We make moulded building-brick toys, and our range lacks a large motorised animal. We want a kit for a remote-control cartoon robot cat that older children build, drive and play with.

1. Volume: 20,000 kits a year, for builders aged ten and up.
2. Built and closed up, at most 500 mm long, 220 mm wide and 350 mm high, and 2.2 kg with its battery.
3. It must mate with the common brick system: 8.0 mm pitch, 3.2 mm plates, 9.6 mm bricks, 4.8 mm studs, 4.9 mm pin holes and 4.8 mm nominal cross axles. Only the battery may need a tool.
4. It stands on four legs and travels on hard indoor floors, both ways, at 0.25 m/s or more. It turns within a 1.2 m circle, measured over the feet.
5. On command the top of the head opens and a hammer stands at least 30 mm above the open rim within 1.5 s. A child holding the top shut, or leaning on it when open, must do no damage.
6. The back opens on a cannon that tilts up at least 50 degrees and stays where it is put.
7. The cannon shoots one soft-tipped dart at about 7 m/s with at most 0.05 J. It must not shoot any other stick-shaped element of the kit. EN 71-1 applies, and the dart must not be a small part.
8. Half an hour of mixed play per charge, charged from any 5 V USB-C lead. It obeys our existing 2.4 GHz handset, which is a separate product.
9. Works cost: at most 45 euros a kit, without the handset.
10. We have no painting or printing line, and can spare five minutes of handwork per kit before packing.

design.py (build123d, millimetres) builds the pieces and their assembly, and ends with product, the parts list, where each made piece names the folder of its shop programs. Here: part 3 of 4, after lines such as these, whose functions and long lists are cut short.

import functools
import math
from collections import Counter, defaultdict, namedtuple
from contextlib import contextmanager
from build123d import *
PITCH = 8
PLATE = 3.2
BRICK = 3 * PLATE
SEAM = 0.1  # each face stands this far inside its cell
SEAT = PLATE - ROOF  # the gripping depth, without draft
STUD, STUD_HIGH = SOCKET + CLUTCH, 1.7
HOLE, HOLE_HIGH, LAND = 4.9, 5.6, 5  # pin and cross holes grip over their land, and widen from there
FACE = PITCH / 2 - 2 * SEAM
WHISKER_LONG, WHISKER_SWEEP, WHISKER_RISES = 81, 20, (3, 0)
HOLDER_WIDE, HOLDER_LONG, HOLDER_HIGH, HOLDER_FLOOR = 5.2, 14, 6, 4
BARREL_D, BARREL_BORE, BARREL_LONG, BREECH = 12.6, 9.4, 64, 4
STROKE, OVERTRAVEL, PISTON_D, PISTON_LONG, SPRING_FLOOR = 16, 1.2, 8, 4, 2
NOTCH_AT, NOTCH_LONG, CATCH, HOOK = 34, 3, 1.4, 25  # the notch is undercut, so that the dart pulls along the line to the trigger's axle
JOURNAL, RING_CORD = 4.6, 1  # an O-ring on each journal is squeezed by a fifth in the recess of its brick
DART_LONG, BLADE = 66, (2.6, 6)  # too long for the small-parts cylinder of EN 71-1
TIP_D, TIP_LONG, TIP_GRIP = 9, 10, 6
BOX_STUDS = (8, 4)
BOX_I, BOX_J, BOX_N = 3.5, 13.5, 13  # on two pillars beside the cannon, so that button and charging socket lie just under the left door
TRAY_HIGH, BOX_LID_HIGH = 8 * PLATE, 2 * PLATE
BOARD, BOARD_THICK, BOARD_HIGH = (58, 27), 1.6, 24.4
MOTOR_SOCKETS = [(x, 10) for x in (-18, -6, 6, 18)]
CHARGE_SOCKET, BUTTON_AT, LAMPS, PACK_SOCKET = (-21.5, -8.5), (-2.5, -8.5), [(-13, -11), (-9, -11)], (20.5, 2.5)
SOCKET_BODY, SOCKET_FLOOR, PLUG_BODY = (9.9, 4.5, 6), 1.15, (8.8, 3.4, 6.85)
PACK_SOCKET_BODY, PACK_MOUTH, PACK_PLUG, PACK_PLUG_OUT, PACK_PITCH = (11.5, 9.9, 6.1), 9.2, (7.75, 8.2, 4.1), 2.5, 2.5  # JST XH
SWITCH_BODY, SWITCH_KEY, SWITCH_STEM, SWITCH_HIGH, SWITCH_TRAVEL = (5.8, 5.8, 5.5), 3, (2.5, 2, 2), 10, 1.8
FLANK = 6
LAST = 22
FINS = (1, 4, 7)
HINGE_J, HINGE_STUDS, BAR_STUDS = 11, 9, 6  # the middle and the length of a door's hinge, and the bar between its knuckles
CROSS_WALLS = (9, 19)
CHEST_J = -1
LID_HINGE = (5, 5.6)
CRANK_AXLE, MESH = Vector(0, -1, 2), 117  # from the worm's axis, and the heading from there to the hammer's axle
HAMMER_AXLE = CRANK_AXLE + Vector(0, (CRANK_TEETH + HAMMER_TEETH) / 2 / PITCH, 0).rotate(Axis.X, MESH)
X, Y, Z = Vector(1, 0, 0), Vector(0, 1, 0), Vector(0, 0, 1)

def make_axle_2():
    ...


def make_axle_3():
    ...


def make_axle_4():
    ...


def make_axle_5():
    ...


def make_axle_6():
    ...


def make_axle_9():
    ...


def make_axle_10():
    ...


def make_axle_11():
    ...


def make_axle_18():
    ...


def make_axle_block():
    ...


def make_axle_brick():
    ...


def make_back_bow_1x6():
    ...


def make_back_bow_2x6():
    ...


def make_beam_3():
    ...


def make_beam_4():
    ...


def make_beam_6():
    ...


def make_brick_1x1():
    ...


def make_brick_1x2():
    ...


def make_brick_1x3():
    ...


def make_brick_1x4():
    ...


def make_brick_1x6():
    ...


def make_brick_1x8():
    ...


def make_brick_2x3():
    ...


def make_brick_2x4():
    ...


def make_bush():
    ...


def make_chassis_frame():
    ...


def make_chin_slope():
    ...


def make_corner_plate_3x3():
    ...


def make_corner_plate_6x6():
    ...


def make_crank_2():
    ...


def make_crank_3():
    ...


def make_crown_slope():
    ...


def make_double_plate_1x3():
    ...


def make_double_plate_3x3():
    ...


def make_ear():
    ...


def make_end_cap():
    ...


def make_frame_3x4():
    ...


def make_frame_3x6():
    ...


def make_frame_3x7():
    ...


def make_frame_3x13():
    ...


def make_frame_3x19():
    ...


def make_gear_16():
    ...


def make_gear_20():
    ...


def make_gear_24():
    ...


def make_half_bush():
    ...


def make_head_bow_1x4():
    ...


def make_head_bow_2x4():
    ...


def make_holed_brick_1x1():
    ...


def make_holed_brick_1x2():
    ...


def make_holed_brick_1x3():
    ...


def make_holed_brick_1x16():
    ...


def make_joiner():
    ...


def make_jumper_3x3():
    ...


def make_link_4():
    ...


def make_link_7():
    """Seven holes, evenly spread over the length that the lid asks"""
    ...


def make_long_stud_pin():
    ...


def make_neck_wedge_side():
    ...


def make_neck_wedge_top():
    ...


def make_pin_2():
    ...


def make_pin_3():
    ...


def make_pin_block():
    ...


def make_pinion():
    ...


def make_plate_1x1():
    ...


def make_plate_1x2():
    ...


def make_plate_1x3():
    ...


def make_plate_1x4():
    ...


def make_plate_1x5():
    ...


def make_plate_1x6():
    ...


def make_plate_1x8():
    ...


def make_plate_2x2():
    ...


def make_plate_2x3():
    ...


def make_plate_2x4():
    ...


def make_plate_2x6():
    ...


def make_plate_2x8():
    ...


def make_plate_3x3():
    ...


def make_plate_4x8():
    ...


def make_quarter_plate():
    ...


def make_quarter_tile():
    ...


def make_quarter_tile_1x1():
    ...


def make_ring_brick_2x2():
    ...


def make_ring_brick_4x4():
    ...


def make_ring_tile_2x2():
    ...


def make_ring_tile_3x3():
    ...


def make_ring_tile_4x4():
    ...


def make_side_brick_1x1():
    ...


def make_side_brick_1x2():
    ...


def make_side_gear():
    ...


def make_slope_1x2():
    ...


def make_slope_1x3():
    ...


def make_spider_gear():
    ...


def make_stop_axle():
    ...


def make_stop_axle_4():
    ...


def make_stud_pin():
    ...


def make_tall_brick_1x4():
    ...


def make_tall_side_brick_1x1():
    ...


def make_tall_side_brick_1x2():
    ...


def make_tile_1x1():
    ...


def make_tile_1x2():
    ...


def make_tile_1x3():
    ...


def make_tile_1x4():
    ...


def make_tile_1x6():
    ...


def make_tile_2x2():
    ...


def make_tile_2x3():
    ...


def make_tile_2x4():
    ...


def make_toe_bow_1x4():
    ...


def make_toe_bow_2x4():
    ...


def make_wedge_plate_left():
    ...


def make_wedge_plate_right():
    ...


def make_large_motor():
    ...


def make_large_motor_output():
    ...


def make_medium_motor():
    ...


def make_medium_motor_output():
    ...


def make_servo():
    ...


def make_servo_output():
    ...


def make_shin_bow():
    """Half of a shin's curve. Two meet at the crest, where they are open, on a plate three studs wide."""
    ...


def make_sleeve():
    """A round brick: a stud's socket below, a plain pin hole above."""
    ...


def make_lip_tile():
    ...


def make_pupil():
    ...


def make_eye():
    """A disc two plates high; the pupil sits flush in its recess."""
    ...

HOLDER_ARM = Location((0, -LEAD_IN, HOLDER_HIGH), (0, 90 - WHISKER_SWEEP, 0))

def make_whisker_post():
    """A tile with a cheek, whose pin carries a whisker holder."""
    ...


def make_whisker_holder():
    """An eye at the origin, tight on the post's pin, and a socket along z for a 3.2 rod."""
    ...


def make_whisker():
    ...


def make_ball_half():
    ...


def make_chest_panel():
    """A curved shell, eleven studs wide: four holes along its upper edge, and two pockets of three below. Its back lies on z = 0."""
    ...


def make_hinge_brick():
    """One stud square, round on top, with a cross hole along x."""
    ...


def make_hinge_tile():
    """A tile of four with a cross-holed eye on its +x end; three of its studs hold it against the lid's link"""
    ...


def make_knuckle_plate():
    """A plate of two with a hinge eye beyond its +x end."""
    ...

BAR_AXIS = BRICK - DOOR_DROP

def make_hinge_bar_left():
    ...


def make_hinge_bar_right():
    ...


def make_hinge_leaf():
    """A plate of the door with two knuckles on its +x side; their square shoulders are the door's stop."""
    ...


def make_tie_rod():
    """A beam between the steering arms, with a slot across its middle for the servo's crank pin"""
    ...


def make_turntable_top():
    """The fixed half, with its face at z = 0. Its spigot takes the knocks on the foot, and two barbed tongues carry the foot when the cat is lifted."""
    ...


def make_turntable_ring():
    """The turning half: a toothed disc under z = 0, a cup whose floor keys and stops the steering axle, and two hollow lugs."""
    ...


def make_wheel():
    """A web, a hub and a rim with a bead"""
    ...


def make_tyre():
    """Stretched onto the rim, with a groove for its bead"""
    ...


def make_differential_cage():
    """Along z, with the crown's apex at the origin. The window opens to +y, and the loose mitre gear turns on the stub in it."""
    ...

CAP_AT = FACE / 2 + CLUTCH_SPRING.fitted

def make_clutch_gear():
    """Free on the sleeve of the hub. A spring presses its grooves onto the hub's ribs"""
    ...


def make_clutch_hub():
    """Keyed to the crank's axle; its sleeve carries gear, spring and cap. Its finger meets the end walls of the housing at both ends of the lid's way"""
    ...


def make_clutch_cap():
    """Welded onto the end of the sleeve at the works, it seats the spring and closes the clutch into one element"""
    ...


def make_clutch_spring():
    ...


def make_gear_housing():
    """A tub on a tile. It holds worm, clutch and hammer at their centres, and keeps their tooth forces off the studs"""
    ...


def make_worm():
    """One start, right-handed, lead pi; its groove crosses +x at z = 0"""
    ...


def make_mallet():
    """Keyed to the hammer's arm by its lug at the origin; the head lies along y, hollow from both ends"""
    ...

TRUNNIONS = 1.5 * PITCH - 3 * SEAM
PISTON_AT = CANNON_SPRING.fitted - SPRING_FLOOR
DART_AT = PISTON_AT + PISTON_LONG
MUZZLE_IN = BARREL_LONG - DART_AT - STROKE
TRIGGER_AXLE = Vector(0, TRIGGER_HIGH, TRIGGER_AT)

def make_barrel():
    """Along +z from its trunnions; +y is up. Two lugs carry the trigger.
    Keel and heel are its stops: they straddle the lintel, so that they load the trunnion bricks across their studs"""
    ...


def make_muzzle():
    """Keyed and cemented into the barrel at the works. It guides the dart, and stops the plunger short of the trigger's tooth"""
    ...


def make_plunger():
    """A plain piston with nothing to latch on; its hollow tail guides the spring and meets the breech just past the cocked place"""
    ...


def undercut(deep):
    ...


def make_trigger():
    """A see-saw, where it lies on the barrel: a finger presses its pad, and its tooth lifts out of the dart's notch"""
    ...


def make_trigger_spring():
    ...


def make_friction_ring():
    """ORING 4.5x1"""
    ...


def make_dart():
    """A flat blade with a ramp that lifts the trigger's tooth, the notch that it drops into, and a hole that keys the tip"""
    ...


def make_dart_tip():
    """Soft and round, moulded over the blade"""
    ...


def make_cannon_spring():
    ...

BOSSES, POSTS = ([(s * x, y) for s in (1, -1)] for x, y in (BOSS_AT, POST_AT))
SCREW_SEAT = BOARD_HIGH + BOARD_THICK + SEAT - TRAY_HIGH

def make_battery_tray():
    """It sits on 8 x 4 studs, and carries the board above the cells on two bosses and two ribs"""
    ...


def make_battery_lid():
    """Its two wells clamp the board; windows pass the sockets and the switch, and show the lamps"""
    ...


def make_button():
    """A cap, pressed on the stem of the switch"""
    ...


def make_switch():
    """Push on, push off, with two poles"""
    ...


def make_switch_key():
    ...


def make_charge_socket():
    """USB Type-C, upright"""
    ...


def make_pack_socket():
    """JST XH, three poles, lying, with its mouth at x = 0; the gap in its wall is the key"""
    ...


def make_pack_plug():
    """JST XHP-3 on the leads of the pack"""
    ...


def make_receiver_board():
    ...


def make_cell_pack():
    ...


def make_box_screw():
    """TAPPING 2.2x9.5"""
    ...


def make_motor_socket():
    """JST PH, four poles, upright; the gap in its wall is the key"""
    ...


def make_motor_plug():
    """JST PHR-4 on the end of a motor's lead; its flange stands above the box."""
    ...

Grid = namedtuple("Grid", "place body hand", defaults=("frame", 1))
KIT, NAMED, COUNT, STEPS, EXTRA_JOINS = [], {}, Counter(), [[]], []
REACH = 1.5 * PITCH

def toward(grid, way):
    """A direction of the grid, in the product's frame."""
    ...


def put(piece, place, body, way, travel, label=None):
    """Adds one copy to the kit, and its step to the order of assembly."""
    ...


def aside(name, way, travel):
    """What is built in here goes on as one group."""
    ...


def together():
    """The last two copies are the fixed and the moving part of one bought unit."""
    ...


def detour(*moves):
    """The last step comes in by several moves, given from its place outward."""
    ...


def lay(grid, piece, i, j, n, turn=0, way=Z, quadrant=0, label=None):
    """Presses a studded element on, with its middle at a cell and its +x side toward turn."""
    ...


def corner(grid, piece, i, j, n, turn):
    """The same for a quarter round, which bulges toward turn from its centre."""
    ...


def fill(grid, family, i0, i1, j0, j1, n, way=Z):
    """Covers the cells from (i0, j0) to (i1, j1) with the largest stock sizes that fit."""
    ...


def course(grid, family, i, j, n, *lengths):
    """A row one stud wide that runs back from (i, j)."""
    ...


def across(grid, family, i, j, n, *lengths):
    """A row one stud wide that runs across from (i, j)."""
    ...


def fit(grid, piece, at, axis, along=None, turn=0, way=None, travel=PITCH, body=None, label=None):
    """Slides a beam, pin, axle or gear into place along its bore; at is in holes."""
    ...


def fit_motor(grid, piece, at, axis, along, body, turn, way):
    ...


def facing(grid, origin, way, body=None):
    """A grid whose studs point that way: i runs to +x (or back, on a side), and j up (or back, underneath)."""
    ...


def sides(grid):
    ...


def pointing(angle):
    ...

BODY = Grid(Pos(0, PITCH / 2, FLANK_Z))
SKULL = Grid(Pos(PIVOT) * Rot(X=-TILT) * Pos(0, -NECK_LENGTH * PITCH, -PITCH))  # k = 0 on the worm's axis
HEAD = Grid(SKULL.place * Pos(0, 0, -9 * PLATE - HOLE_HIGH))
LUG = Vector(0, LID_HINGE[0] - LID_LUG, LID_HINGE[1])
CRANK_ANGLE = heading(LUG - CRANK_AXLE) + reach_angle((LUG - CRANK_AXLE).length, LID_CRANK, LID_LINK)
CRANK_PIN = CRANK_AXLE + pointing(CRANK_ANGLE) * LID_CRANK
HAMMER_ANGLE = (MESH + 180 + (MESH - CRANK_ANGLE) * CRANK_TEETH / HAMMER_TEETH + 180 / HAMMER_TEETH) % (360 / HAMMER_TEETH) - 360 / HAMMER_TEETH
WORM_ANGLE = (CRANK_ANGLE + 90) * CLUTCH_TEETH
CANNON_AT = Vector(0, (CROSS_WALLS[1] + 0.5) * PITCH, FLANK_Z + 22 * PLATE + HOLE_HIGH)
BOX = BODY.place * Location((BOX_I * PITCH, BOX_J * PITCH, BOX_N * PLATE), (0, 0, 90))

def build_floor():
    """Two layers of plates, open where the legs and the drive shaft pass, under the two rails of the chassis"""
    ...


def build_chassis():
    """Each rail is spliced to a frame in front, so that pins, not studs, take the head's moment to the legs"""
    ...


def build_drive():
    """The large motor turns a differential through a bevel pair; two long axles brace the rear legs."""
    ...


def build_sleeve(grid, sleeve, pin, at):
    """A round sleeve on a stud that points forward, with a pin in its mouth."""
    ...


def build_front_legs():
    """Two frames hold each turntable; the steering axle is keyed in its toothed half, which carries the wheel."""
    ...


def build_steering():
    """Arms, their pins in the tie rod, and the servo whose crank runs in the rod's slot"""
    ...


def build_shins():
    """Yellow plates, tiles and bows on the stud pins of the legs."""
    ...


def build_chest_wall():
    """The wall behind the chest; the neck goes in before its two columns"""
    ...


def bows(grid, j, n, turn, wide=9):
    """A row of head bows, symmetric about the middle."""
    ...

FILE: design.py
def build_head():
    """A box of bricks on a jaw with its studs down. The worm and its motor lie along the neck"""
    with aside("jaw", toward(HEAD, -Z), REACH):
        fill(HEAD, "Red double plate", -4, 4, -4, 4, 3)
        chin = facing(HEAD, (0, 0, 3 * PLATE), -Z)
        fill(chin, "Red plate", -4, 4, -3, 3, 0)
        fill(chin, "Red plate", 4, -4, 3, -3, 1)
        for s in (1, -1):
            for i in (-3, 0, 3):
                lay(chin, "Red chin slope", i, 4.5 * s, 0, 90 * s)
            bows(chin, 2.5 * s, 2, 90 * s)
        across(chin, "Red brick", -4, 0, 2, 6, 3)
        across(chin, "Red tile", -4, 0, 5, 3, 6)
        across(HEAD, "Red plate", -3, -4, 4, 4, 3)
        across(HEAD, "Red brick", -3, -4, 5, 3, 4)
        across(HEAD, "Red plate", -2, -4, 8, 5)
        across(HEAD, "Red plate", -2, 4, 4, 5)
        across(HEAD, "Red brick", -1, 4, 5, 3)
        across(HEAD, "Red plate", -1, 4, 8, 3)
        for _, side in sides(HEAD):
            course(side, "Red plate", 4, -4, 4, 4, 5)
            course(side, "Red brick", 4, -4, 5, 3, 6)
            course(side, "Red plate", 4, -3, 8, 3, 4)
            for family, n in (("Red plate", 4), ("Red brick", 5), ("Red plate", 8)):
                course(side, family, 3, 1, n, 4)
        lay(HEAD, "Gear housing", -0.5, CRANK_AXLE.Y - 0.5, 4, label="housing")
    for j in (-4, 4):
        lay(HEAD, "Black holed brick 1x3", 0, j, 9, 90)
    for i in (1, -1):
        fit(SKULL, "Black pin 2", (i, 4.5, 0), Y)
    worm = SKULL._replace(body="worm")
    fit_motor(SKULL, "Medium motor", (0, 4.5 + SEAM / PITCH, 0), -Y, X, worm.body, WORM_ANGLE - 90, Y)
    fit(worm, "Worm", (0, CRANK_AXLE.Y, 0), -Y, Z, WORM_ANGLE, Z, 5 * PITCH, label="worm")
    fit(worm, "Black axle 10", (0, 0.5, 0), -Y, Z, WORM_ANGLE, travel=10 * PITCH)
    for (_, side), (_, holes) in zip(sides(HEAD), sides(SKULL)):
        lay(side, "Red brick 1x1", 2, -4, 9)
        for n in (8, 13):
            lay(side, "Red tall side brick 1x2", 3.5, -4, n, 270)
        lay(side, "Red tall side brick 1x1", 4, 4, 8, 90)
        lay(side, "Red plate 1x1", 3, 4, 12)
        lay(side, "Red tall side brick 1x2", 3.5, 4, 13, 90)
        course(side, "Red brick", 4, -3, 9, 4, 1)
        lay(side, "Red axle brick", 4, 2, 9)
        lay(side, "Red brick 1x1", 4, 3, 9)
        fit(holes, "Red axle 2", (3.5, 2, 0), X, travel=2 * PITCH)
        course(side, "Red plate", 4, -3, 12, 4, 3)
        course(side, "Red plate", 4, -3, 13, 3, 4)
        course(side, "Red brick", 4, -3, 14, 2)
        lay(side, "Red holed brick 1x1", 4, CRANK_AXLE.Y, 14)
        course(side, "Red brick", 4, 0, 14, 4)
        course(side, "Red plate", 4, -3, 17, 6, 1)
        course(side, "Red plate", 4, -4, 18, 5, 4)
        lay(side, "Red plate 1x1", 3, 4, 18)
    for n in (12, 13):
        across(HEAD, "Red plate", -2, -4, n, 5)
    across(HEAD, "Red brick", -2, -4, 14, 2, 3)
    across(HEAD, "Red plate", -2, -4, 17, 5)
    across(HEAD, "Red plate", -3, -4, 18, 4, 3)
    build_head_drive()
    across(HEAD, "Red brick", -3, -4, 19, 3, 4)
    across(HEAD, "Red tile", -3, -4, 22, 6, 1)
    for name, side in sides(HEAD):
        course(side, "Red brick", 4, -4, 19, 6)
        lay(side, "Red brick 2x3", 3.5, 3, 19, 90)
        course(side, "Red tile", 4, -4, 22, 3, 6)
        with aside(f"{name} lid hinge", toward(side, Z), REACH):
            lay(side, "Red plate 1x1", 3, LID_HINGE[0], 21)
            lay(side, "Red hinge tile", 3, LID_HINGE[0] - 1.5, 22, 90)


def build_head_drive():
    """The worm turns the crank axle through a slip clutch; crank and link lift the lid, two gears swing the hammer"""
    crank, hammer, link = (SKULL._replace(body=body) for body in ("lid crank", "hammer", "lid link"))
    arm, handle, rod = pointing(CRANK_ANGLE), pointing(HAMMER_ANGLE), (LUG - CRANK_PIN).normalized()
    with aside("clutch", toward(SKULL, Z), 5 * PITCH):
        hub = fit(crank, "Clutch hub", CRANK_AXLE, X, arm, label="clutch hub")
        fit(crank, "Clutch gear", CRANK_AXLE, X, arm, way=-X, travel=2 * PITCH, label="clutch gear")
        fit(crank, "Clutch spring", CRANK_AXLE - X * FACE / 2 / PITCH, -X, travel=REACH, label="clutch spring")
        EXTRA_JOINS.append([fit(crank, "Clutch cap", CRANK_AXLE - X * CAP_AT / PITCH, -X), hub, "weld"])
    fit(crank, "Gear 20", CRANK_AXLE - X * 2.25, X, arm, way=Z, travel=3 * PITCH, label="crank gear")
    fit(crank, "Grey bush", CRANK_AXLE - X * 3, X, arm, way=Z, travel=3 * PITCH)
    with aside("crank and link", toward(SKULL, Z), 3 * PITCH):
        fit(crank, "Black crank 3", CRANK_AXLE + X * 3, X, arm)
        fit(link, "Black link 7", CRANK_PIN + X * 2, -X, rod)
        fit(link, "Yellow stop axle", CRANK_PIN + X * 2.5, X, rod, travel=2 * PITCH, label="crank pin")
    fit(crank, "Grey axle 9", CRANK_AXLE, X, arm, travel=9 * PITCH)
    with aside("hammer", toward(SKULL, Z), 2 * PITCH):
        fit(hammer, "Black link 4", HAMMER_AXLE - X, X, handle)
        fit(hammer, "Red axle 2", HAMMER_AXLE + handle * 3 - X / 2, X, handle, travel=2 * PITCH)
        fit(hammer, "Mallet", HAMMER_AXLE + handle * 3, X, handle, label="mallet")
    fit(hammer, "Gear 16", HAMMER_AXLE - X * 2.25, X, handle, way=-X, label="hammer gear")
    fit(hammer, "Grey bush", HAMMER_AXLE, X, handle, way=Z, travel=2 * PITCH)
    fit(hammer, "Grey half bush", HAMMER_AXLE + X * 0.75, X, handle, way=Z, travel=2 * PITCH)
    fit(hammer, "Black axle 4", HAMMER_AXLE - X / 2, X, handle, way=-X, travel=4 * PITCH)


def build_lid():
    """The top of the head, with the ears, turns on one axle at the nape. The wide plate of its left rim locks the link's lug from below."""
    lid, hinge = HEAD._replace(body="lid"), Vector(0, *LID_HINGE)
    with aside("lid lug", toward(SKULL, X), 2 * PITCH):
        lay(lid, "Red knuckle plate", 3, LUG.Y - 1.5, 25, 90)
        fit(SKULL, "Yellow stop axle", LUG + X * 2.5, X, (LUG - CRANK_PIN).normalized(), travel=2 * PITCH, body="lid link", label="lug pin")
        lay(lid, "Red plate 2x6", 3.5, -0.5, 24, 90, -Z)
        lay(lid, "Red plate 1x8", 4, 0.5, 23, 90, -Z)
    for n, long in ((23, 8), (24, 6)):
        course(lid._replace(hand=-1), "Red plate", 4, -3, n, long)
    for _, side in sides(lid):
        course(side, "Red plate", 4, 3, 24, 2)
        lay(side, "Red knuckle plate", 4, 3.5, 25, 90)
    for piece, i in (("Red joiner", -1.5), ("Red bush", 0), ("Red joiner", 1.5)):
        fit(SKULL, piece, hinge + X * i, X, way=Z)
    fit(SKULL, "White axle 9", hinge, X, travel=9 * PITCH, label="lid axle")
    with aside("crown", toward(lid, Z), REACH):
        for patch in ((-4, 4, -3, 0), (-4, 1, 1, 2), (-3, 1, 3, 4), (4, 4, 1, 2)):
            fill(lid, "Red plate", *patch, 25)
        for i in (-3, 0, 3):
            lay(lid, "Red crown slope", i, -4.5, 23, 270)
        bows(lid, -2.5, 26, 270)
        bows(lid, 3.5, 26, 90)
        fill(lid, "Red brick", -4, 4, 0, 1, 26)
        fill(lid, "Red tile", -2, 2, 0, 1, 29)
        for _, side in sides(lid):
            course(side, "Red tile", 4, 0, 29, 2)
            course(side, "Red plate", 3, 0, 29, 2)
            lay(side, "Ear", 3, 0.5, 30, 90)


def build_face():
    """Layers of plates with their studs forward; row 0 is the chin's."""
    face = facing(HEAD, (0, -4.5 * PITCH, 3 * PLATE + PITCH / 2), -Y)
    for _, side in sides(face):
        fill(side, "Red plate", 1, 4, 0, 7, 0)
    course(face, "Red plate", 0, 0, 0, 8)
    across(face, "Red plate", -3, 0, 1, 4, 3)
    fill(face, "Black plate", -3, 3, 1, 2, 1)
    across(face, "Red brick", -3, 6, 1, 4, 3)
    for n, lengths in ((1, (3, 4)), (2, (4, 3))):
        across(face, "Red plate", -3, 7, n, *lengths)
    for i, wide in ((-2.5, 2), (0, 3), (2.5, 2)):
        lay(face, f"Red slope 1x{wide}", i, 7, 3, 90)
    course(face, "Red brick", 0, 4, 1, 2)
    mouth = (("Red tile", 0, 2), ("Black plate", 1, 2), ("Black tile", 1, 3), ("Black plate", 2, 2), ("Black plate", 2, 3))
    for piece, j, n in (*mouth, ("Red plate", 3, 1), ("Red plate", 3, 2), ("Red tile", 3, 3), ("Black tile", 4, 4)):
        lay(face, f"{piece} 1x1", 0, j, n)
    course(face, "Red tile", 0, 5, 4, 2)
    for name, side in sides(face):
        for j, turn in ((1.5, 270), (5.5, 90)):
            lay(side, "Red head bow 1x4", 4, j, 1, turn)
        lay(side, "Red plate 1x2", 1.5, 0, 2)
        lay(side, "Red tile 1x1", 3, 0, 2)
        lay(side, "Lip tile", 1.5, 0, 3, 0 if side.hand > 0 else 180)
        lay(side, "Black jumper 3x3", 2, 4, 1)
        lay(side, "Eye", 2, 4, 2)
        lay(side, "Pupil", 2, 4, 3)
        corner(side, "Black ring tile 3x3", 0.5, 6.5, 4, 315)
        corner(side, "Red quarter tile", 0.5, 6.5, 4, 315)
        for (i, j), rise in zip(((2, 2), (1, 1)), WHISKER_RISES):
            lay(side, "Red plate 1x1", i, j, 2)
            with aside(f"{name} whisker {j}", toward(side, Z), REACH):
                post = lay(side, "Whisker post", i, j, 3, rise)
                arm = Grid(KIT[-1].place * HOLDER_ARM)
                holder = put("Whisker holder", arm.place, arm.body, toward(arm, -Y), PITCH)
                whisker = put("Whisker", arm.place * Pos(0, 0, HOLDER_FLOOR), arm.body, toward(arm, Z), REACH)
                EXTRA_JOINS.extend([[holder, post, "press"], [whisker, holder, "press"]])
    for piece, n in (("Black quarter plate", 4), ("Black quarter tile", 5), ("Black ring tile 2x2", 5)):
        corner(face, piece, 0, 2 - math.sqrt(0.5), n, 90)


def build_nape():
    """The back of the head, open round the neck"""
    nape = facing(HEAD, (0, 4.5 * PITCH, 3 * PLATE + PITCH / 2), Y)._replace(hand=1)
    course(nape, "Red plate", 0, 5, 0, 3)
    for _, side in sides(nape):
        for patch in ((3, 4, 0, 3), (3, 4, 4, 6), (4, 4, 7, 7), (1, 2, 5, 7)):
            fill(side, "Red plate", *patch, 0)
        lay(side, "Red brick 1x1", 3, 4, 1)
        lay(side, "Red tile 1x1", 3, 4, 4)
        lay(side, "Red head bow 2x4", 3.5, 1.5, 1, 270)
        lay(side, "Red head bow 1x4", 4, 5.5, 1, 90)
    across(nape, "Red brick", -3, 5, 1, 4, 3)
    across(nape, "Red tile", -3, 5, 4, 3, 4)
    across(nape, "Red plate", -3, 6, 1, 3, 4)
    for i, j, n, wide in ((-2.5, 6, 2, 2), (0, 6, 2, 3), (2.5, 6, 2, 2), (-1, 7, 1, 3), (1.5, 7, 1, 2)):
        lay(nape, f"Red slope 1x{wide}", i, j, n, 90)


def build_collar():
    """Eight faceted wedges clad the neck. Those next to the chest are slid back before they are pressed on."""
    seam = 9.5
    for _, side in sides(SKULL):
        for j in (8, 11):
            for s in (1, -1):
                fit(side, "Yellow stud pin", (2, j, 1.5 * s), Z * s)
        for j, k in ((9, 1), (10, 1), (10, 0), (9, -1), (10, -1)):
            fit(side, "Yellow stud pin", (2.5, j, k), X)
        fit(side, "Yellow brick 1x4", (2, seam, 1.5), Z, Y)
        fit(side, "Yellow plate 2x3", (2.5, seam, 1), X, Z, travel=PLATE)
        fit(side, "Yellow tile 1x4", (2.5, seam, -1), X, Y, travel=PLATE)
    cheek = 2.5 * PITCH + PLATE
    for way in (Y, -Y):
        for piece, out, at in (("top", Z, (0, 0, 1.5 * PITCH + BRICK)), ("top", -Z, (0, 0, -1.5 * PITCH)), ("side", X, (cheek, 0, PITCH)), ("side", -X, (-cheek, 0, PITCH))):
            fit(SKULL, f"Neck wedge {piece}", Vector(at) / PITCH + Y * seam, out, way)
            if way == Y:
                detour(toward(SKULL, out) * (STUD_HIGH + SEAM), toward(SKULL, -Y) * 2 * PITCH, toward(SKULL, out) * REACH)


PACK_INLET = BOX * Pos(PACK_SOCKET[0] - PACK_MOUTH, PACK_SOCKET[1], BOARD_HIGH - PACK_SOCKET_BODY[2] / 2)


def build_battery_box():
    """Cells under the receiver board, in a studded box on two pillars. The pack is plugged in before the board goes down"""
    board = BOX * Pos(0, 0, BOARD_HIGH)
    top = board * Pos(0, 0, BOARD_THICK)
    for s in (1, -1):
        j = BOX_J + s * (BOX_STUDS[0] - 1) / 2
        lay(BODY, "Black brick 1x3", BOX_I + 0.5, j, 1)
        lay(BODY, "Red tall brick 1x4", BOX_I, j, 4)
    with aside("battery box", Z, REACH):
        tray = put("Battery tray", BOX, "frame", Z, REACH, "tray")
        pack = put("Cell pack", BOX * Pos(0, 0, PLATE + 3 * SEAM), "frame", Z, TRAY_HIGH)
        EXTRA_JOINS.append([pack, tray, "glue"])  # double-sided tape
        with aside("receiver", Z, REACH):
            bare = put("Receiver board", board, "frame", Z, REACH)
            sockets = [put("Motor socket", top * Pos(*at), "frame", Z, REACH) for at in MOTOR_SOCKETS]
            charge = put("Charge socket", top * Pos(*CHARGE_SOCKET), "frame", Z, REACH)
            switch = put("Switch", top * Pos(*BUTTON_AT), "frame", Z, REACH, "switch")
            key = put("Switch key", top * Pos(*BUTTON_AT), "button", Z, REACH, "switch key")
            together()
            inlet = put("Pack socket", PACK_INLET, "frame", -Z, REACH)
            EXTRA_JOINS.extend([fitted, bare, "solder"] for fitted in (*sockets, charge, switch, inlet))
            EXTRA_JOINS.append([put("Pack plug", PACK_INLET * Pos(-PACK_PLUG_OUT, 0, 0), "frame", -Y, PITCH), inlet, "press"])
        put("Battery lid", BOX * Pos(0, 0, TRAY_HIGH), "frame", Z, REACH, "box lid")
        for at in BOSSES:
            put("Box screw", BOX * Pos(*at, TRAY_HIGH + SCREW_SEAT), "frame", Z, 2 * PITCH)
        EXTRA_JOINS.append([put("Button", top * Pos(*BUTTON_AT, SWITCH_HIGH - SWITCH_STEM[2]), "button", Z, PITCH, "button"), key, "press"])
    for at, socket in zip(MOTOR_SOCKETS[:2] + MOTOR_SOCKETS[3:], sockets[:2] + sockets[3:]):
        EXTRA_JOINS.append([put("Motor plug", top * Pos(*at, SOCKET_FLOOR), "frame", Z, REACH), socket, "press"])


def build_flanks():
    """Each flank is one stud thick. Plates bond it to the cross walls, which stand on the rails, and to chest and rump."""
    i, (front, rear) = FLANK, CROSS_WALLS

    def bond(side, n, first):
        course(side, "Red plate", i, 0, n, 3, 6)
        across(side, "Red plate", first, front, n, i + 1 - first)

    for name, side in sides(BODY):
        fill(side, "Red plate", i - 1, i, 3, 8, 1)
        for j in range(2, LAST, 3):
            lay(side, "Red double plate 1x3", i, j, 0, 90, -Z)
        course(side, "Red plate", i, 1, 1, 2)
        course(side, "Red plate", i, front, 1, 1)
        course(side, "Red plate", i, 1, 2, 3, 6)
        with aside(f"{name} flank sleeve", Z, REACH):
            lay(side, "Red side brick 1x1", i, 3, 3, 270)
            build_sleeve(side, "Red sleeve", "White stud pin", (i, 2.5, (3 * PLATE + HOLE_HIGH) / PITCH))
        course(side, "Red brick", i, 4, 3, 6)
        for j, turn in ((0, 270), (LAST, 90)):
            lay(side, "Red tall side brick 1x1", i, j, 0, turn)
            lay(side, "Red plate 1x1", i, j, 5)
        fill(side, "Red tall brick", i, i, front + 1, LAST - 1, 1)
        course(side, "Red brick", i, 0, 6, 2)
        for j in FINS[1:]:
            for piece, step in (("Red brick 1x1", -1), ("Red holed brick 1x1", 0), ("Red side brick 1x1", 1)):
                lay(side, piece, i, j + step, 6)
        for j in (front, LAST):
            lay(side, "Red brick 1x1", i, j, 6)
        with aside(f"{name} window lintel", Z, REACH):
            lay(side, "Red side brick 1x1", i, FINS[0] + 1, 6)
            course(side, "Red plate", i, 0, 9, 4)
        course(side, "Red plate", i, 4, 9, 6)
        lay(side, "Red plate 1x1", i, LAST, 9)
        for j in CROSS_WALLS:
            for n, first in ((1, 3), (4, 2), (7, 2)):
                across(side, "Black brick", first, j, n, i - first)
        bond(side, 10, 3)
        course(side, "Red plate", i, front + 1, 10, 6, 3)
        across(side, "Red plate", 2, rear, 10, 5)
        course(side, "Red plate", i, rear + 1, 10, 3)

        fill(side, "Red tall brick", i, i, front + 1, LAST - 1, 11)
        for j in (0, LAST):
            lay(side, "Red brick 1x1", i, j, 11)
        for n, plates in ((11, (0, 14, 6, 4)), (16, (1, 19, 4, 5))):
            for j in FINS:
                lay(side, "Red side brick 1x2", i, j + 0.5, n)
                lay(side, "Red brick 1x1", i, j + 2, n)
            course(side, "Red plate", i, *plates)
            if n == 11:
                course(side, "Red plate", i, 1, 15, 5, 4)
        lay(side, "Red plate 1x1", i, LAST, 14)
        for j, turn in ((0, 270), (LAST, 90)):
            lay(side, "Red tall side brick 1x1", i, j, 15, turn)
        for n in (11, 14, 17):
            across(side, "Black brick", 4, front, n, 2)
            if n < 17:
                across(side, "Black brick", 2, rear, n, 4)
    across(BODY, "Black brick", -5, rear, 17, 3)
    lay(BODY, "Black brick 1x8", 1.5, rear, 17, label="lintel")

    for _, side in sides(BODY):
        bond(side, 20, 4)
        course(side, "Red plate", i, front + 1, 20, 8)
        lay(side, "Red plate 3x3", i - 1, rear, 20)
        course(side, "Red plate", i, rear + 2, 20, 2)
        course(side, "Red brick", i, 0, 21, 4, 8, 8, 3)
        course(side, "Red plate", i, 1, 24, 5, 6, 8, 2)
        for j in (0, LAST):
            across(side, "Red plate", i - 1, j, 24, 2)
        for j, lengths in ((0, (3,)), (5, (1, 1)), (16, (1, 4))):
            course(side, "Red brick", i, j, 25, *lengths)
        for j in (3.5, LAST - 0.5):
            lay(side, "Red holed brick 1x2", i, j, 25)
        for j, lengths in ((0, (6,)), (16, (1, 6))):
            course(side, "Red tile", i, j, 28, *lengths)
        for piece, n in (("Black brick 1x2", 21), ("Black plate 1x2", 24)):
            lay(side, piece, 4.5, front, n)
        across(side, "Red plate", 4, front, 25, 3)
        for j, long in ((front - 2, 2), (front + 1, 6)):
            course(side, "Red plate", i, j, 25, long)


def build_cannon():
    """A spring gun on a deck that is bonded into both flanks"""
    gun, j = Plane(CANNON_AT, X, -Y).location, CROSS_WALLS[1]
    for _, side in sides(BODY):
        lay(side, "Red plate 2x3", 2.5, j, 20, 90)
        lay(side, "Red plate 3x3", 3, j, 21)
    with aside("cannon", Z, REACH):
        barrel = put("Barrel", gun, "cannon", Z, REACH, "barrel")
        put("Cannon spring", gun * Pos(0, 0, -SPRING_FLOOR), "cannon", -Y, BARREL_LONG + BREECH, "spring")
        put("Plunger", gun * Pos(0, 0, PISTON_AT), "plunger", -Y, BARREL_LONG + BREECH, "plunger")
        EXTRA_JOINS.append([put("Muzzle", gun * Pos(0, 0, BARREL_LONG), "cannon", -Y, MUZZLE_IN + BREECH, "muzzle"), barrel, "glue"])
        with aside("dart", -Y, DART_LONG):
            dart = put("Dart", gun * Pos(0, 0, DART_AT), "dart", -Y, DART_LONG, "dart")
            EXTRA_JOINS.append([put("Dart tip", gun * Pos(0, 0, DART_AT), "dart", -Y, TIP_LONG), dart, "overmould"])
        put("Trigger spring", gun * Location((0, BARREL_D / 2, 0), (-90, 0, 0)), "cannon", Z, PITCH, "trigger spring")
        put("Trigger", gun, "trigger", Z, REACH, "trigger")
        detour(Vector(0, -undercut(CATCH), CATCH), Z * REACH)
        put("Red axle 2", gun * Location(TRIGGER_AXLE, (0, 90, 0)), "trigger", X, 2 * PITCH, "trigger axle")
        for name, side in sides(BODY):
            seat = gun * Location((side.hand * (TRUNNIONS + SEAM + RING_CORD / 2), 0, 0), (0, 90, 0))
            EXTRA_JOINS.append([put("Friction ring", seat, "cannon", X * side.hand, PITCH + SEAT, f"{name} friction ring"), barrel, "press"])
            lay(side, "Black holed brick 1x3", 2, j, 22, way=X, label=f"{name} trunnion brick")


def build_chest():
    """The curved panel, and two stepped columns beside the neck."""
    j = CHEST_J
    for _, side in sides(BODY):
        lay(side, "Red plate 1x1", 5, j + 1, 25)
        course(side, "Red brick", 5, j, 26, 2)
        course(side, "Red tile", 5, j, 29, 2)
    across(BODY, "Red brick", -4, j, 26, 3, 6)
    across(BODY, "Red tile", -4, j, 29, 6, 3)
    lay(BODY, "Red brick 1x3", 0, j, 23, way=-Z)
    panel = (3 * PLATE + HOLE_HIGH) / PITCH
    for _, side in sides(BODY):
        for i in (2, 4):
            fit(side, "Black pin 2", (i, j - 0.5, panel), -Y)
    fit(BODY, "Chest panel", (0, j - 0.5, panel), -Y, X)
    for _, side in sides(facing(BODY, (0, (j - 0.5) * PITCH, 11 * PLATE + PITCH / 2), -Y)):
        fill(side, "Red plate", 4, 5, 0, 2, 0)
        fill(side, "Red plate", 4, 5, 3, 6, 0)
        for row in (0, 1):
            for family, n in (("Red brick", 1), ("Red plate", 4), ("Red tile", 5)):
                across(side, family, 3, row, n, 3)
        lay(side, "Red brick 2x4", 4.5, 3.5, 1, 90)
        lay(side, "Red plate 2x2", 4.5, 2.5, 4)
        lay(side, "Red toe bow 2x4", 4.5, 3.5, 4, 90)
        for n in (1, 2):
            lay(side, "Red plate 1x2", 4.5, 6, n)
        lay(side, "Red slope 1x2", 4.5, 6, 3, 90)

def build_rump_and_tail():
    """Bows on a wall of side studs, within the outline of the end caps. A notch in its top lets a finger under the doors"""
    j = LAST + 2
    across(BODY, "Red brick", -5, j, 2, 3, 8)
    for n in (5, 10, 20):
        if n == 20:
            across(BODY, "Red plate", -5, j, 15, 6, 5)
            across(BODY, "Red brick", -5, j, 16, 8, 3)
            across(BODY, "Red plate", -5, j, 19, 5, 6)
        first = -5 if n == 10 else 5
        lay(BODY, "Red tall side brick 1x1", first, j, n, 90)
        for i in range(5):
            lay(BODY, "Red tall side brick 1x2", 2 * i - 4 - first / 10, j, n, 90)
    fill(BODY, "Red plate", -4, 4, j - 1, j, 25)
    for _, side in sides(BODY):
        course(side, "Red plate", 5, LAST, 25, 3)
    for row in (j - 1, j):
        across(BODY, "Red tile", -2, row, 26, 2, 3)
    for _, side in sides(BODY):
        across(side, "Red brick", 3, j - 1, 26, 3)
        across(side, "Red tile", 3, j - 1, 29, 3)
        across(side, "Red plate", 3, j, 26, 3)
        lay(side, "Red slope 1x3", 4, j, 27, 90)
    rump = facing(BODY, (0, (j + 0.5) * PITCH, REACH), Y)._replace(hand=1)
    bows(rump, 1.5, 0, 270, 11)
    bows(rump, 7.5, 0, 90, 11)
    fill(rump, "Red brick", -5, 5, 4, 5, 0)
    course(rump, "Red plate", 0, 4, 3, 2)
    for _, side in sides(rump):
        fill(side, "Red tile", 1, 5, 4, 5, 3)
    for row in (4, 5):
        lay(rump, "Red hinge brick", 0, row, 4, 90)
    tail = Grid(rump.place * Pos(0, 3.5 * PITCH, 4 * PLATE + HOLE_HIGH))
    for piece, k, way in (("Black axle 18", 8.75, Y), ("Black joiner", 17.75, Y), ("Grey axle 3", 19.25, Y), ("Ball half", 20, -Y), ("Ball half", 20, Y)):
        fit(tail, piece, (0, k, 0), way, way=Y, travel=3 * PITCH)


def build_trim():
    """End caps, fins and belly skirts."""
    for _, side in sides(BODY):
        for y, way in ((-PITCH / 2, -Y), ((LAST + 0.5) * PITCH, Y)):
            cap = facing(side, (0, y, PITCH / 2), way)
            course(cap, "Red plate", FLANK, 0, 0, 6, 6)
            for row, turn in ((2, 270), (9, 90)):
                lay(cap, "End cap", FLANK, row, 1, turn)
            for family, n in (("Red brick", 1), ("Red brick", 4), ("Red plate", 7), ("Red tile", 8)):
                course(cap, family, FLANK, 5, n, 2)
        skin = facing(side, ((FLANK + 0.5) * PITCH, 0, 6 * PLATE + HOLE_HIGH), X)
        for j in FINS:
            for n, kind in enumerate(("plate", "tile")):
                corner(skin, f"Yellow quarter {kind}", j + 1.5, 1.5, n, 225)
                lay(skin, f"Yellow {kind} 2x2", j + 0.5, 2.5, n)
                corner(skin, f"Yellow quarter {kind}", j + 1.5, 3.5, n, 135)
        belly = facing(side, (0, 0, 0), -Z)
        for j, turn in ((2.5, 270), (LAST - 2.5, 90)):
            lay(belly, "Red back bow 1x6", FLANK, j, 0, turn)
        for family, n, lengths in (("Red plate", 0, (5, 6)), ("Red plate", 1, (8, 3)), ("Red tile", 2, (2, 3, 6))):
            course(belly, family, FLANK, 6, n, *lengths)


def build_doors():
    """The back is two doors."""
    for name, side in sides(BODY):
        door, first = side._replace(body=f"{name} door"), 0 if side.hand > 0 else 1
        with aside(f"{name} hinge", Z, REACH):
            lay(side, f"Red hinge bar {name}", FLANK, HINGE_J, 26, 90, label=f"{name} hinge bar")
            lay(side, "Black plate 1x2", 4.5, CROSS_WALLS[0], 27)
            lay(side, "Black tile 1x2", 4.5, CROSS_WALLS[0], 28, label=f"{name} door stop")
            lay(door, "Red hinge leaf", FLANK - 1.5, HINGE_J, 29, label=f"{name} door leaf")
            for s, colour in ((-1, "Yellow"), (1, "Red")):
                end = Vector(FLANK, HINGE_J + s * HINGE_STUDS / 2, (26 * PLATE + BAR_AXIS) / PITCH)
                fit(side, "Black axle 3", end - Y * s * 1.5, Y * s, travel=3 * PITCH, label=f"{name} door pin")
                fit(side, f"{colour} half bush", end - Y * s / 4, Y * s)
        with aside(door.body, Z, REACH):
            for j0, j1 in ((1, 8), (9, 13), (14, 21)):
                fill(door, "Red plate", 3, first, j0, j1, 29)
            for j0, j1 in ((1, 6), (16, 21)):
                fill(door, "Red plate", 4, 5, j0, j1, 29)
            for j, turn in ((2.5, 270), (LAST - 2.5, 90)):
                for i in (5.5, 3.5, 1.5) + (0,) * (not first):
                    lay(door, f"Red back bow {2 if i else 1}x6", i, j, 30, turn)
            fill(door, "Red plate", FLANK, first, 6, 16, 30)
            fill(door, "Red plate", FLANK, first, 16, 6, 31)
            fill(door, "Red tile", FLANK, first, 6, 16, 32)


def build_kit():
    chassis = (build_floor, build_drive, build_chassis, build_front_legs, build_chest_wall, build_steering, build_battery_box)
    trunk = (build_flanks, build_cannon, build_chest, build_rump_and_tail, build_trim, build_shins, build_doors)
    for section in (*chassis, *trunk, build_head, build_lid, build_face, build_nape, build_collar):
        section()


SHAPES = {}


def copies(piece, shape):
    SHAPES[piece] = shape
    return [copy.place * shape for copy in KIT if copy.piece == piece]


def press_joins():
    """Every pair within one body where a stud sits in a seat, a pin in a hole, or an axle in a cross hole. Barbed ends snap."""

    def spot(copy, point):
        return (copy.place * Pos(point)).position

    def key(v):
        return tuple(round(c + 0.013, 1) for c in v)

    seats, bores, pairs = {}, defaultdict(list), {}
    for copy in KIT:
        seats.update({key(spot(copy, p)): copy for p in SHAPES[copy.piece].seats})
        for sort, p in SHAPES[copy.piece].bores:
            bores[sort, copy.body].append((tuple(spot(copy, p)), copy))
    for copy in KIT:
        mates = [(seats.get(key(spot(copy, p))), "press") for p in SHAPES[copy.piece].studs]
        for sort, ends, barbed in SHAPES[copy.piece].shanks:
            a, b = (tuple(spot(copy, (0, 0, z))) for z in ends)
            for p, other in bores[sort, copy.body]:
                near, far = sorted((math.dist(a, p), math.dist(p, b)))
                if near + far - math.dist(a, b) < 0.01:
                    mates.append((other, "snap" if barbed and near < PITCH / 2 else "press"))
        pairs.update({(other.name, copy.name): kind for other, kind in mates if other and other.body == copy.body})
    return [[*pair, kind] for pair, kind in pairs.items()] + EXTRA_JOINS


if __name__ == "__main__":
    build_kit()
    assembly = Compound(children=[
        *copies("Red axle 2", make_axle_2()),  # Red axle 2
        *copies("Black axle 3", make_axle_3()),  # Black axle 3
        *copies("Grey axle 3", make_axle_3()),  # Grey axle 3
        *copies("Black axle 4", make_axle_4()),  # Black axle 4
        *copies("Grey axle 5", make_axle_5()),  # Grey axle 5
        *copies("Grey axle 6", make_axle_6()),  # Grey axle 6
        *copies("Grey axle 9", make_axle_9()),  # Grey axle 9
        *copies("White axle 9", make_axle_9()),  # White axle 9
        *copies("Black axle 10", make_axle_10()),  # Black axle 10
        *copies("Black axle 11", make_axle_11()),  # Black axle 11
        *copies("Black axle 18", make_axle_18()),  # Black axle 18
        *copies("Grey axle block", make_axle_block()),  # Grey axle block
        *copies("Red axle brick", make_axle_brick()),  # Red axle brick
        *copies("Red back bow 1x6", make_back_bow_1x6()),  # Red back bow 1x6
        *copies("Red back bow 2x6", make_back_bow_2x6()),  # Red back bow 2x6
        *copies("Ball half", make_ball_half()),  # Ball half
        *copies("Barrel", make_barrel()),  # Barrel
        *copies("Battery lid", make_battery_lid()),  # Battery lid
        *copies("Battery tray", make_battery_tray()),  # Battery tray
        *copies("Black beam 3", make_beam_3()),  # Black beam 3
        *copies("Yellow beam 3", make_beam_3()),  # Yellow beam 3
        *copies("Black beam 4", make_beam_4()),  # Black beam 4
        *copies("Black beam 6", make_beam_6()),  # Black beam 6
        *copies("Black brick 1x1", make_brick_1x1()),  # Black brick 1x1
        *copies("Red brick 1x1", make_brick_1x1()),  # Red brick 1x1
        *copies("Black brick 1x2", make_brick_1x2()),  # Black brick 1x2
        *copies("Red brick 1x2", make_brick_1x2()),  # Red brick 1x2
        *copies("Black brick 1x3", make_brick_1x3()),  # Black brick 1x3
        *copies("Red brick 1x3", make_brick_1x3()),  # Red brick 1x3
        *copies("Black brick 1x4", make_brick_1x4()),  # Black brick 1x4
        *copies("Red brick 1x4", make_brick_1x4()),  # Red brick 1x4
        *copies("Yellow brick 1x4", make_brick_1x4()),  # Yellow brick 1x4
        *copies("Red brick 1x6", make_brick_1x6()),  # Red brick 1x6
        *copies("Black brick 1x8", make_brick_1x8()),  # Black brick 1x8
        *copies("Red brick 1x8", make_brick_1x8()),  # Red brick 1x8
        *copies("Red brick 2x3", make_brick_2x3()),  # Red brick 2x3
        *copies("Red brick 2x4", make_brick_2x4()),  # Red brick 2x4
        *copies("Grey bush", make_bush()),  # Grey bush
        *copies("Red bush", make_bush()),  # Red bush
        *copies("Yellow bush", make_bush()),  # Yellow bush
        *copies("Button", make_button()),  # Button
        *copies("Cannon spring", make_cannon_spring()),  # Cannon spring
        *copies("Chassis frame", make_chassis_frame()),  # Chassis frame
        *copies("Chest panel", make_chest_panel()),  # Chest panel
        *copies("Clutch cap", make_clutch_cap()),  # Clutch cap
        *copies("Red chin slope", make_chin_slope()),  # Red chin slope
        *copies("Clutch gear", make_clutch_gear()),  # Clutch gear
        *copies("Clutch hub", make_clutch_hub()),  # Clutch hub
        *copies("Clutch spring", make_clutch_spring()),  # Clutch spring
        *copies("Red corner plate 3x3", make_corner_plate_3x3()),  # Red corner plate 3x3
        *copies("Red corner plate 6x6", make_corner_plate_6x6()),  # Red corner plate 6x6
        *copies("Black crank 2", make_crank_2()),  # Black crank 2
        *copies("Black crank 3", make_crank_3()),  # Black crank 3
        *copies("Red crown slope", make_crown_slope()),  # Red crown slope
        *copies("Dart", make_dart()),  # Dart
        *copies("Dart tip", make_dart_tip()),  # Dart tip
        *copies("Differential cage", make_differential_cage()),  # Differential cage
        *copies("Red double plate 1x3", make_double_plate_1x3()),  # Red double plate 1x3
        *copies("Red double plate 3x3", make_double_plate_3x3()),  # Red double plate 3x3
        *copies("Ear", make_ear()),  # Ear
        *copies("End cap", make_end_cap()),  # End cap
        *copies("Eye", make_eye()),  # Eye
        *copies("Grey frame 3x4", make_frame_3x4()),  # Grey frame 3x4
        *copies("Yellow frame 3x4", make_frame_3x4()),  # Yellow frame 3x4
        *copies("Yellow frame 3x6", make_frame_3x6()),  # Yellow frame 3x6
        *copies("Yellow frame 3x7", make_frame_3x7()),  # Yellow frame 3x7
        *copies("Yellow frame 3x13", make_frame_3x13()),  # Yellow frame 3x13
        *copies("Black frame 3x19", make_frame_3x19()),  # Black frame 3x19
        *copies("Gear 16", make_gear_16()),  # Gear 16
        *copies("Gear 20", make_gear_20()),  # Gear 20
        *copies("Grey gear 24", make_gear_24()),  # Grey gear 24
        *copies("Gear housing", make_gear_housing()),  # Gear housing
        *copies("Grey half bush", make_half_bush()),  # Grey half bush
        *copies("Red half bush", make_half_bush()),  # Red half bush
        *copies("Yellow half bush", make_half_bush()),  # Yellow half bush
        *copies("Red head bow 1x4", make_head_bow_1x4()),  # Red head bow 1x4
        *copies("Red head bow 2x4", make_head_bow_2x4()),  # Red head bow 2x4
        *copies("Red hinge bar left", make_hinge_bar_left()),  # Red hinge bar left
        *copies("Red hinge bar right", make_hinge_bar_right()),  # Red hinge bar right
        *copies("Red hinge brick", make_hinge_brick()),  # Red hinge brick
        *copies("Red hinge leaf", make_hinge_leaf()),  # Red hinge leaf
        *copies("Red hinge tile", make_hinge_tile()),  # Red hinge tile
        *copies("Black holed brick 1x1", make_holed_brick_1x1()),  # Black holed brick 1x1
        *copies("Red holed brick 1x1", make_holed_brick_1x1()),  # Red holed brick 1x1
        *copies("Red holed brick 1x2", make_holed_brick_1x2()),  # Red holed brick 1x2
        *copies("Black holed brick 1x3", make_holed_brick_1x3()),  # Black holed brick 1x3
        *copies("Red holed brick 1x3", make_holed_brick_1x3()),  # Red holed brick 1x3
        *copies("Black holed brick 1x16", make_holed_brick_1x16()),  # Black holed brick 1x16
        *copies("Black joiner", make_joiner()),  # Black joiner
        *copies("Grey joiner", make_joiner()),  # Grey joiner
        *copies("Red joiner", make_joiner()),  # Red joiner
        *copies("Black jumper 3x3", make_jumper_3x3()),  # Black jumper 3x3
        *copies("Red knuckle plate", make_knuckle_plate()),  # Red knuckle plate
        *copies("Black link 4", make_link_4()),  # Black link 4
        *copies("Black link 7", make_link_7()),  # Black link 7
        *copies("Lip tile", make_lip_tile()),  # Lip tile
        *copies("Grey long stud pin", make_long_stud_pin()),  # Grey long stud pin
        *copies("Mallet", make_mallet()),  # Mallet
        *copies("Muzzle", make_muzzle()),  # Muzzle
        *copies("Neck wedge side", make_neck_wedge_side()),  # Neck wedge side
        *copies("Neck wedge top", make_neck_wedge_top()),  # Neck wedge top
        *copies("Black pin 2", make_pin_2()),  # Black pin 2
        *copies("Blue pin 2", make_pin_2()),  # Blue pin 2
        *copies("Black pin 3", make_pin_3()),  # Black pin 3
        *copies("Blue pin 3", make_pin_3()),  # Blue pin 3
        *copies("Grey pin block", make_pin_block()),  # Grey pin block
        *copies("Pinion", make_pinion()),  # Pinion
        *copies("Black plate 1x1", make_plate_1x1()),  # Black plate 1x1
        *copies("Red plate 1x1", make_plate_1x1()),  # Red plate 1x1
        *copies("Black plate 1x2", make_plate_1x2()),  # Black plate 1x2
        *copies("Red plate 1x2", make_plate_1x2()),  # Red plate 1x2
        *copies("Black plate 1x3", make_plate_1x3()),  # Black plate 1x3
        *copies("Red plate 1x3", make_plate_1x3()),  # Red plate 1x3
        *copies("Yellow plate 1x3", make_plate_1x3()),  # Yellow plate 1x3
        *copies("Black plate 1x4", make_plate_1x4()),  # Black plate 1x4
        *copies("Red plate 1x4", make_plate_1x4()),  # Red plate 1x4
        *copies("Red plate 1x5", make_plate_1x5()),  # Red plate 1x5
        *copies("Red plate 1x6", make_plate_1x6()),  # Red plate 1x6
        *copies("Red plate 1x8", make_plate_1x8()),  # Red plate 1x8
        *copies("Red plate 2x2", make_plate_2x2()),  # Red plate 2x2
        *copies("Yellow plate 2x2", make_plate_2x2()),  # Yellow plate 2x2
        *copies("Red plate 2x3", make_plate_2x3()),  # Red plate 2x3
        *copies("Yellow plate 2x3", make_plate_2x3()),  # Yellow plate 2x3
        *copies("Red plate 2x4", make_plate_2x4()),  # Red plate 2x4
        *copies("Black plate 2x6", make_plate_2x6()),  # Black plate 2x6
        *copies("Red plate 2x6", make_plate_2x6()),  # Red plate 2x6
        *copies("Red plate 2x8", make_plate_2x8()),  # Red plate 2x8
        *copies("Red plate 3x3", make_plate_3x3()),  # Red plate 3x3
        *copies("Yellow plate 3x3", make_plate_3x3()),  # Yellow plate 3x3
        *copies("Red plate 4x8", make_plate_4x8()),  # Red plate 4x8
        *copies("Plunger", make_plunger()),  # Plunger
        *copies("Pupil", make_pupil()),  # Pupil
        *copies("Black quarter plate", make_quarter_plate()),  # Black quarter plate
        *copies("Yellow quarter plate", make_quarter_plate()),  # Yellow quarter plate
        *copies("Black quarter tile", make_quarter_tile_1x1()),  # Black quarter tile
        *copies("Red quarter tile", make_quarter_tile()),  # Red quarter tile
        *copies("Yellow quarter tile", make_quarter_tile()),  # Yellow quarter tile
        *copies("Receiver board", make_receiver_board()),  # Receiver board
        *copies("Red ring brick 2x2", make_ring_brick_2x2()),  # Red ring brick 2x2
        *copies("Red ring brick 4x4", make_ring_brick_4x4()),  # Red ring brick 4x4
        *copies("Black ring tile 2x2", make_ring_tile_2x2()),  # Black ring tile 2x2
        *copies("Black ring tile 3x3", make_ring_tile_3x3()),  # Black ring tile 3x3
        *copies("Red ring tile 3x3", make_ring_tile_3x3()),  # Red ring tile 3x3
        *copies("Red ring tile 4x4", make_ring_tile_4x4()),  # Red ring tile 4x4
        *copies("Yellow shin bow", make_shin_bow()),  # Yellow shin bow
        *copies("Red side brick 1x1", make_side_brick_1x1()),  # Red side brick 1x1
        *copies("Red side brick 1x2", make_side_brick_1x2()),  # Red side brick 1x2
        *copies("Side gear", make_side_gear()),  # Side gear
        *copies("Red sleeve", make_sleeve()),  # Red sleeve
        *copies("Yellow sleeve", make_sleeve()),  # Yellow sleeve
        *copies("Red slope 1x2", make_slope_1x2()),  # Red slope 1x2
        *copies("Red slope 1x3", make_slope_1x3()),  # Red slope 1x3
        *copies("Spider gear", make_spider_gear()),  # Spider gear
        *copies("Yellow stop axle", make_stop_axle()),  # Yellow stop axle
        *copies("Grey stop axle 4", make_stop_axle_4()),  # Grey stop axle 4
        *copies("Black stud pin", make_stud_pin()),  # Black stud pin
        *copies("White stud pin", make_stud_pin()),  # White stud pin
        *copies("Yellow stud pin", make_stud_pin()),  # Yellow stud pin
        *copies("Red tall brick 1x4", make_tall_brick_1x4()),  # Red tall brick 1x4
        *copies("Red tall side brick 1x1", make_tall_side_brick_1x1()),  # Red tall side brick 1x1
        *copies("Red tall side brick 1x2", make_tall_side_brick_1x2()),  # Red tall side brick 1x2
        *copies("Tie rod", make_tie_rod()),  # Tie rod
        *copies("Black tile 1x1", make_tile_1x1()),  # Black tile 1x1
        *copies("Red tile 1x1", make_tile_1x1()),  # Red tile 1x1
        *copies("Black tile 1x2", make_tile_1x2()),  # Black tile 1x2
        *copies("Red tile 1x2", make_tile_1x2()),  # Red tile 1x2
        *copies("Yellow tile 1x2", make_tile_1x2()),  # Yellow tile 1x2
        *copies("Red tile 1x3", make_tile_1x3()),  # Red tile 1x3
        *copies("Yellow tile 1x3", make_tile_1x3()),  # Yellow tile 1x3
        *copies("Red tile 1x4", make_tile_1x4()),  # Red tile 1x4
        *copies("Yellow tile 1x4", make_tile_1x4()),  # Yellow tile 1x4
        *copies("Red tile 1x6", make_tile_1x6()),  # Red tile 1x6
        *copies("Yellow tile 2x2", make_tile_2x2()),  # Yellow tile 2x2
        *copies("Red tile 2x3", make_tile_2x3()),  # Red tile 2x3
        *copies("Yellow tile 2x3", make_tile_2x3()),  # Yellow tile 2x3
        *copies("Red tile 2x4", make_tile_2x4()),  # Red tile 2x4
        *copies("Red toe bow 1x4", make_toe_bow_1x4()),  # Red toe bow 1x4
        *copies("Red toe bow 2x4", make_toe_bow_2x4()),  # Red toe bow 2x4
        *copies("Trigger", make_trigger()),  # Trigger
        *copies("Trigger spring", make_trigger_spring()),  # Trigger spring
        *copies("Turntable ring", make_turntable_ring()),  # Turntable ring
        *copies("Turntable top", make_turntable_top()),  # Turntable top
        *copies("Tyre", make_tyre()),  # Tyre
        *copies("Yellow wedge plate left", make_wedge_plate_left()),  # Yellow wedge plate left
        *copies("Yellow wedge plate right", make_wedge_plate_right()),  # Yellow wedge plate right
        *copies("Wheel", make_wheel()),  # Wheel
        *copies("Whisker", make_whisker()),  # Whisker
        *copies("Whisker holder", make_whisker_holder()),  # Whisker holder
        *copies("Whisker post", make_whisker_post()),  # Whisker post
        *copies("Worm", make_worm()),  # Worm
        *copies("Box screw", make_box_screw()),  # Box screw
        *copies("Cell pack", make_cell_pack()),  # Cell pack
        *copies("Charge socket", make_charge_socket()),  # Charge socket
        *copies("Friction ring", make_friction_ring()),  # Friction ring
        *copies("Large motor", make_large_motor()),  # Large motor
        *copies("Large motor output", make_large_motor_output()),  # Large motor output
        *copies("Medium motor", make_medium_motor()),  # Medium motor
        *copies("Medium motor output", make_medium_motor_output()),  # Medium motor output
        *copies("Motor plug", make_motor_plug()),  # Motor plug
        *copies("Motor socket", make_motor_socket()),  # Motor socket
        *copies("Pack plug", make_pack_plug()),  # Pack plug
        *copies("Pack socket", make_pack_socket()),  # Pack socket
        *copies("Servo", make_servo()),  # Servo
        *copies("Servo output", make_servo_output()),  # Servo output
        *copies("Switch", make_switch()),  # Switch
        *copies("Switch key", make_switch_key()),  # Switch key
    ])

    RED, YELLOW, BLACK, GREY = "#d8231f plastic", "#f6c410 plastic", "black plastic", "#a9adb0 plastic"
    BLUE, WHITE, ORANGE, ACETAL = "#1f4fa8 plastic", "white plastic", "#ee7a1a plastic", "acetal (POM)"
    LARGE = "brick-system gear motor L, 7.4 V, 320 rpm, 0.15 N m and 1.6 A at stall, with PTC thermal cut-out and flat 4-core cable"
    MEDIUM = "brick-system gear motor M, 7.4 V, 320 rpm, 0.09 N m and 0.9 A at stall, with PTC thermal cut-out and flat 4-core cable"
    STEERING = "brick-system servo motor, 7.4 V, 180 deg of travel, 0.2 N m and 0.9 A at stall, with position sensor, driver, PTC thermal cut-out and flat 4-core cable"
    LATCHING = "self-locking push switch, 2 poles, 5.8 x 5.8 x 10, 30 V 0.1 A, with its latch and return spring"

    def made(folder, finish, material="ABS"):
        return {"folder": folder, "material": material, "finish": finish}

    PIECES = {
        "Red axle 2": made("axle_2", RED, ACETAL),
        "Black axle 3": made("axle_3", BLACK, ACETAL),
        "Grey axle 3": made("axle_3", GREY, ACETAL),
        "Black axle 4": made("axle_4", BLACK, ACETAL),
        "Grey axle 5": made("axle_5", GREY, ACETAL),
        "Grey axle 6": made("axle_6", GREY, ACETAL),
        "Grey axle 9": made("axle_9", GREY, ACETAL),
        "White axle 9": made("axle_9", WHITE, ACETAL),
        "Black axle 10": made("axle_10", BLACK, ACETAL),
        "Black axle 11": made("axle_11", BLACK, ACETAL),
        "Black axle 18": made("axle_18", BLACK, ACETAL),
        "Grey axle block": made("axle_block", GREY),
        "Red axle brick": made("axle_brick", RED),
        "Red back bow 1x6": made("back_bow_1x6", RED),
        "Red back bow 2x6": made("back_bow_2x6", RED),
        "Ball half": made("ball_half", YELLOW),
        "Barrel": made("barrel", "#5d6166 plastic"),
        "Battery lid": made("battery_lid", GREY, "ABS V0"),
        "Battery tray": made("battery_tray", GREY, "ABS V0"),
        "Black beam 3": made("beam_3", BLACK),
        "Yellow beam 3": made("beam_3", YELLOW),
        "Black beam 4": made("beam_4", BLACK),
        "Black beam 6": made("beam_6", BLACK),
        "Black brick 1x1": made("brick_1x1", BLACK),
        "Red brick 1x1": made("brick_1x1", RED),
        "Black brick 1x2": made("brick_1x2", BLACK),
        "Red brick 1x2": made("brick_1x2", RED),
        "Black brick 1x3": made("brick_1x3", BLACK),
        "Red brick 1x3": made("brick_1x3", RED),
        "Black brick 1x4": made("brick_1x4", BLACK),
        "Red brick 1x4": made("brick_1x4", RED),
        "Yellow brick 1x4": made("brick_1x4", YELLOW),
        "Red brick 1x6": made("brick_1x6", RED),
        "Black brick 1x8": made("brick_1x8", BLACK),
        "Red brick 1x8": made("brick_1x8", RED),
        "Red brick 2x3": made("brick_2x3", RED),
        "Red brick 2x4": made("brick_2x4", RED),
        "Grey bush": made("bush", GREY),
        "Red bush": made("bush", RED),
        "Yellow bush": made("bush", YELLOW),
        "Button": made("button", "#2e9e4a plastic"),
        "Cannon spring": made("cannon_spring", "steel", "spring steel"),
        "Chassis frame": made("chassis_frame", BLACK),
        "Chest panel": made("chest_panel", RED),
        "Clutch cap": made("clutch_cap", GREY, "PA6"),
        "Red chin slope": made("chin_slope", RED),
        "Clutch gear": made("clutch_gear", WHITE, ACETAL),
        "Clutch hub": made("clutch_hub", GREY, "PA6"),
        "Clutch spring": made("clutch_spring", "steel", "spring steel"),
        "Red corner plate 3x3": made("corner_plate_3x3", RED),
        "Red corner plate 6x6": made("corner_plate_6x6", RED),
        "Black crank 2": made("crank_2", BLACK),
        "Black crank 3": made("crank_3", BLACK),
        "Red crown slope": made("crown_slope", RED),
        "Dart": made("dart", YELLOW),
        "Dart tip": made("dart_tip", ORANGE, "TPE"),
        "Differential cage": made("differential_cage", "#5d6166 plastic", "PA6"),
        "Red double plate 1x3": made("double_plate_1x3", RED),
        "Red double plate 3x3": made("double_plate_3x3", RED),
        "Ear": made("ear", YELLOW),
        "End cap": made("end_cap", RED),
        "Eye": made("eye", YELLOW),
        "Grey frame 3x4": made("frame_3x4", GREY),
        "Yellow frame 3x4": made("frame_3x4", YELLOW),
        "Yellow frame 3x6": made("frame_3x6", YELLOW),
        "Yellow frame 3x7": made("frame_3x7", YELLOW),
        "Yellow frame 3x13": made("frame_3x13", YELLOW),
        "Black frame 3x19": made("frame_3x19", BLACK),
        "Gear 16": made("gear_16", GREY, "PA6"),
        "Gear 20": made("gear_20", BLACK, ACETAL),
        "Grey gear 24": made("gear_24", GREY, ACETAL),
        "Gear housing": made("gear_housing", BLACK),
        "Grey half bush": made("half_bush", GREY),
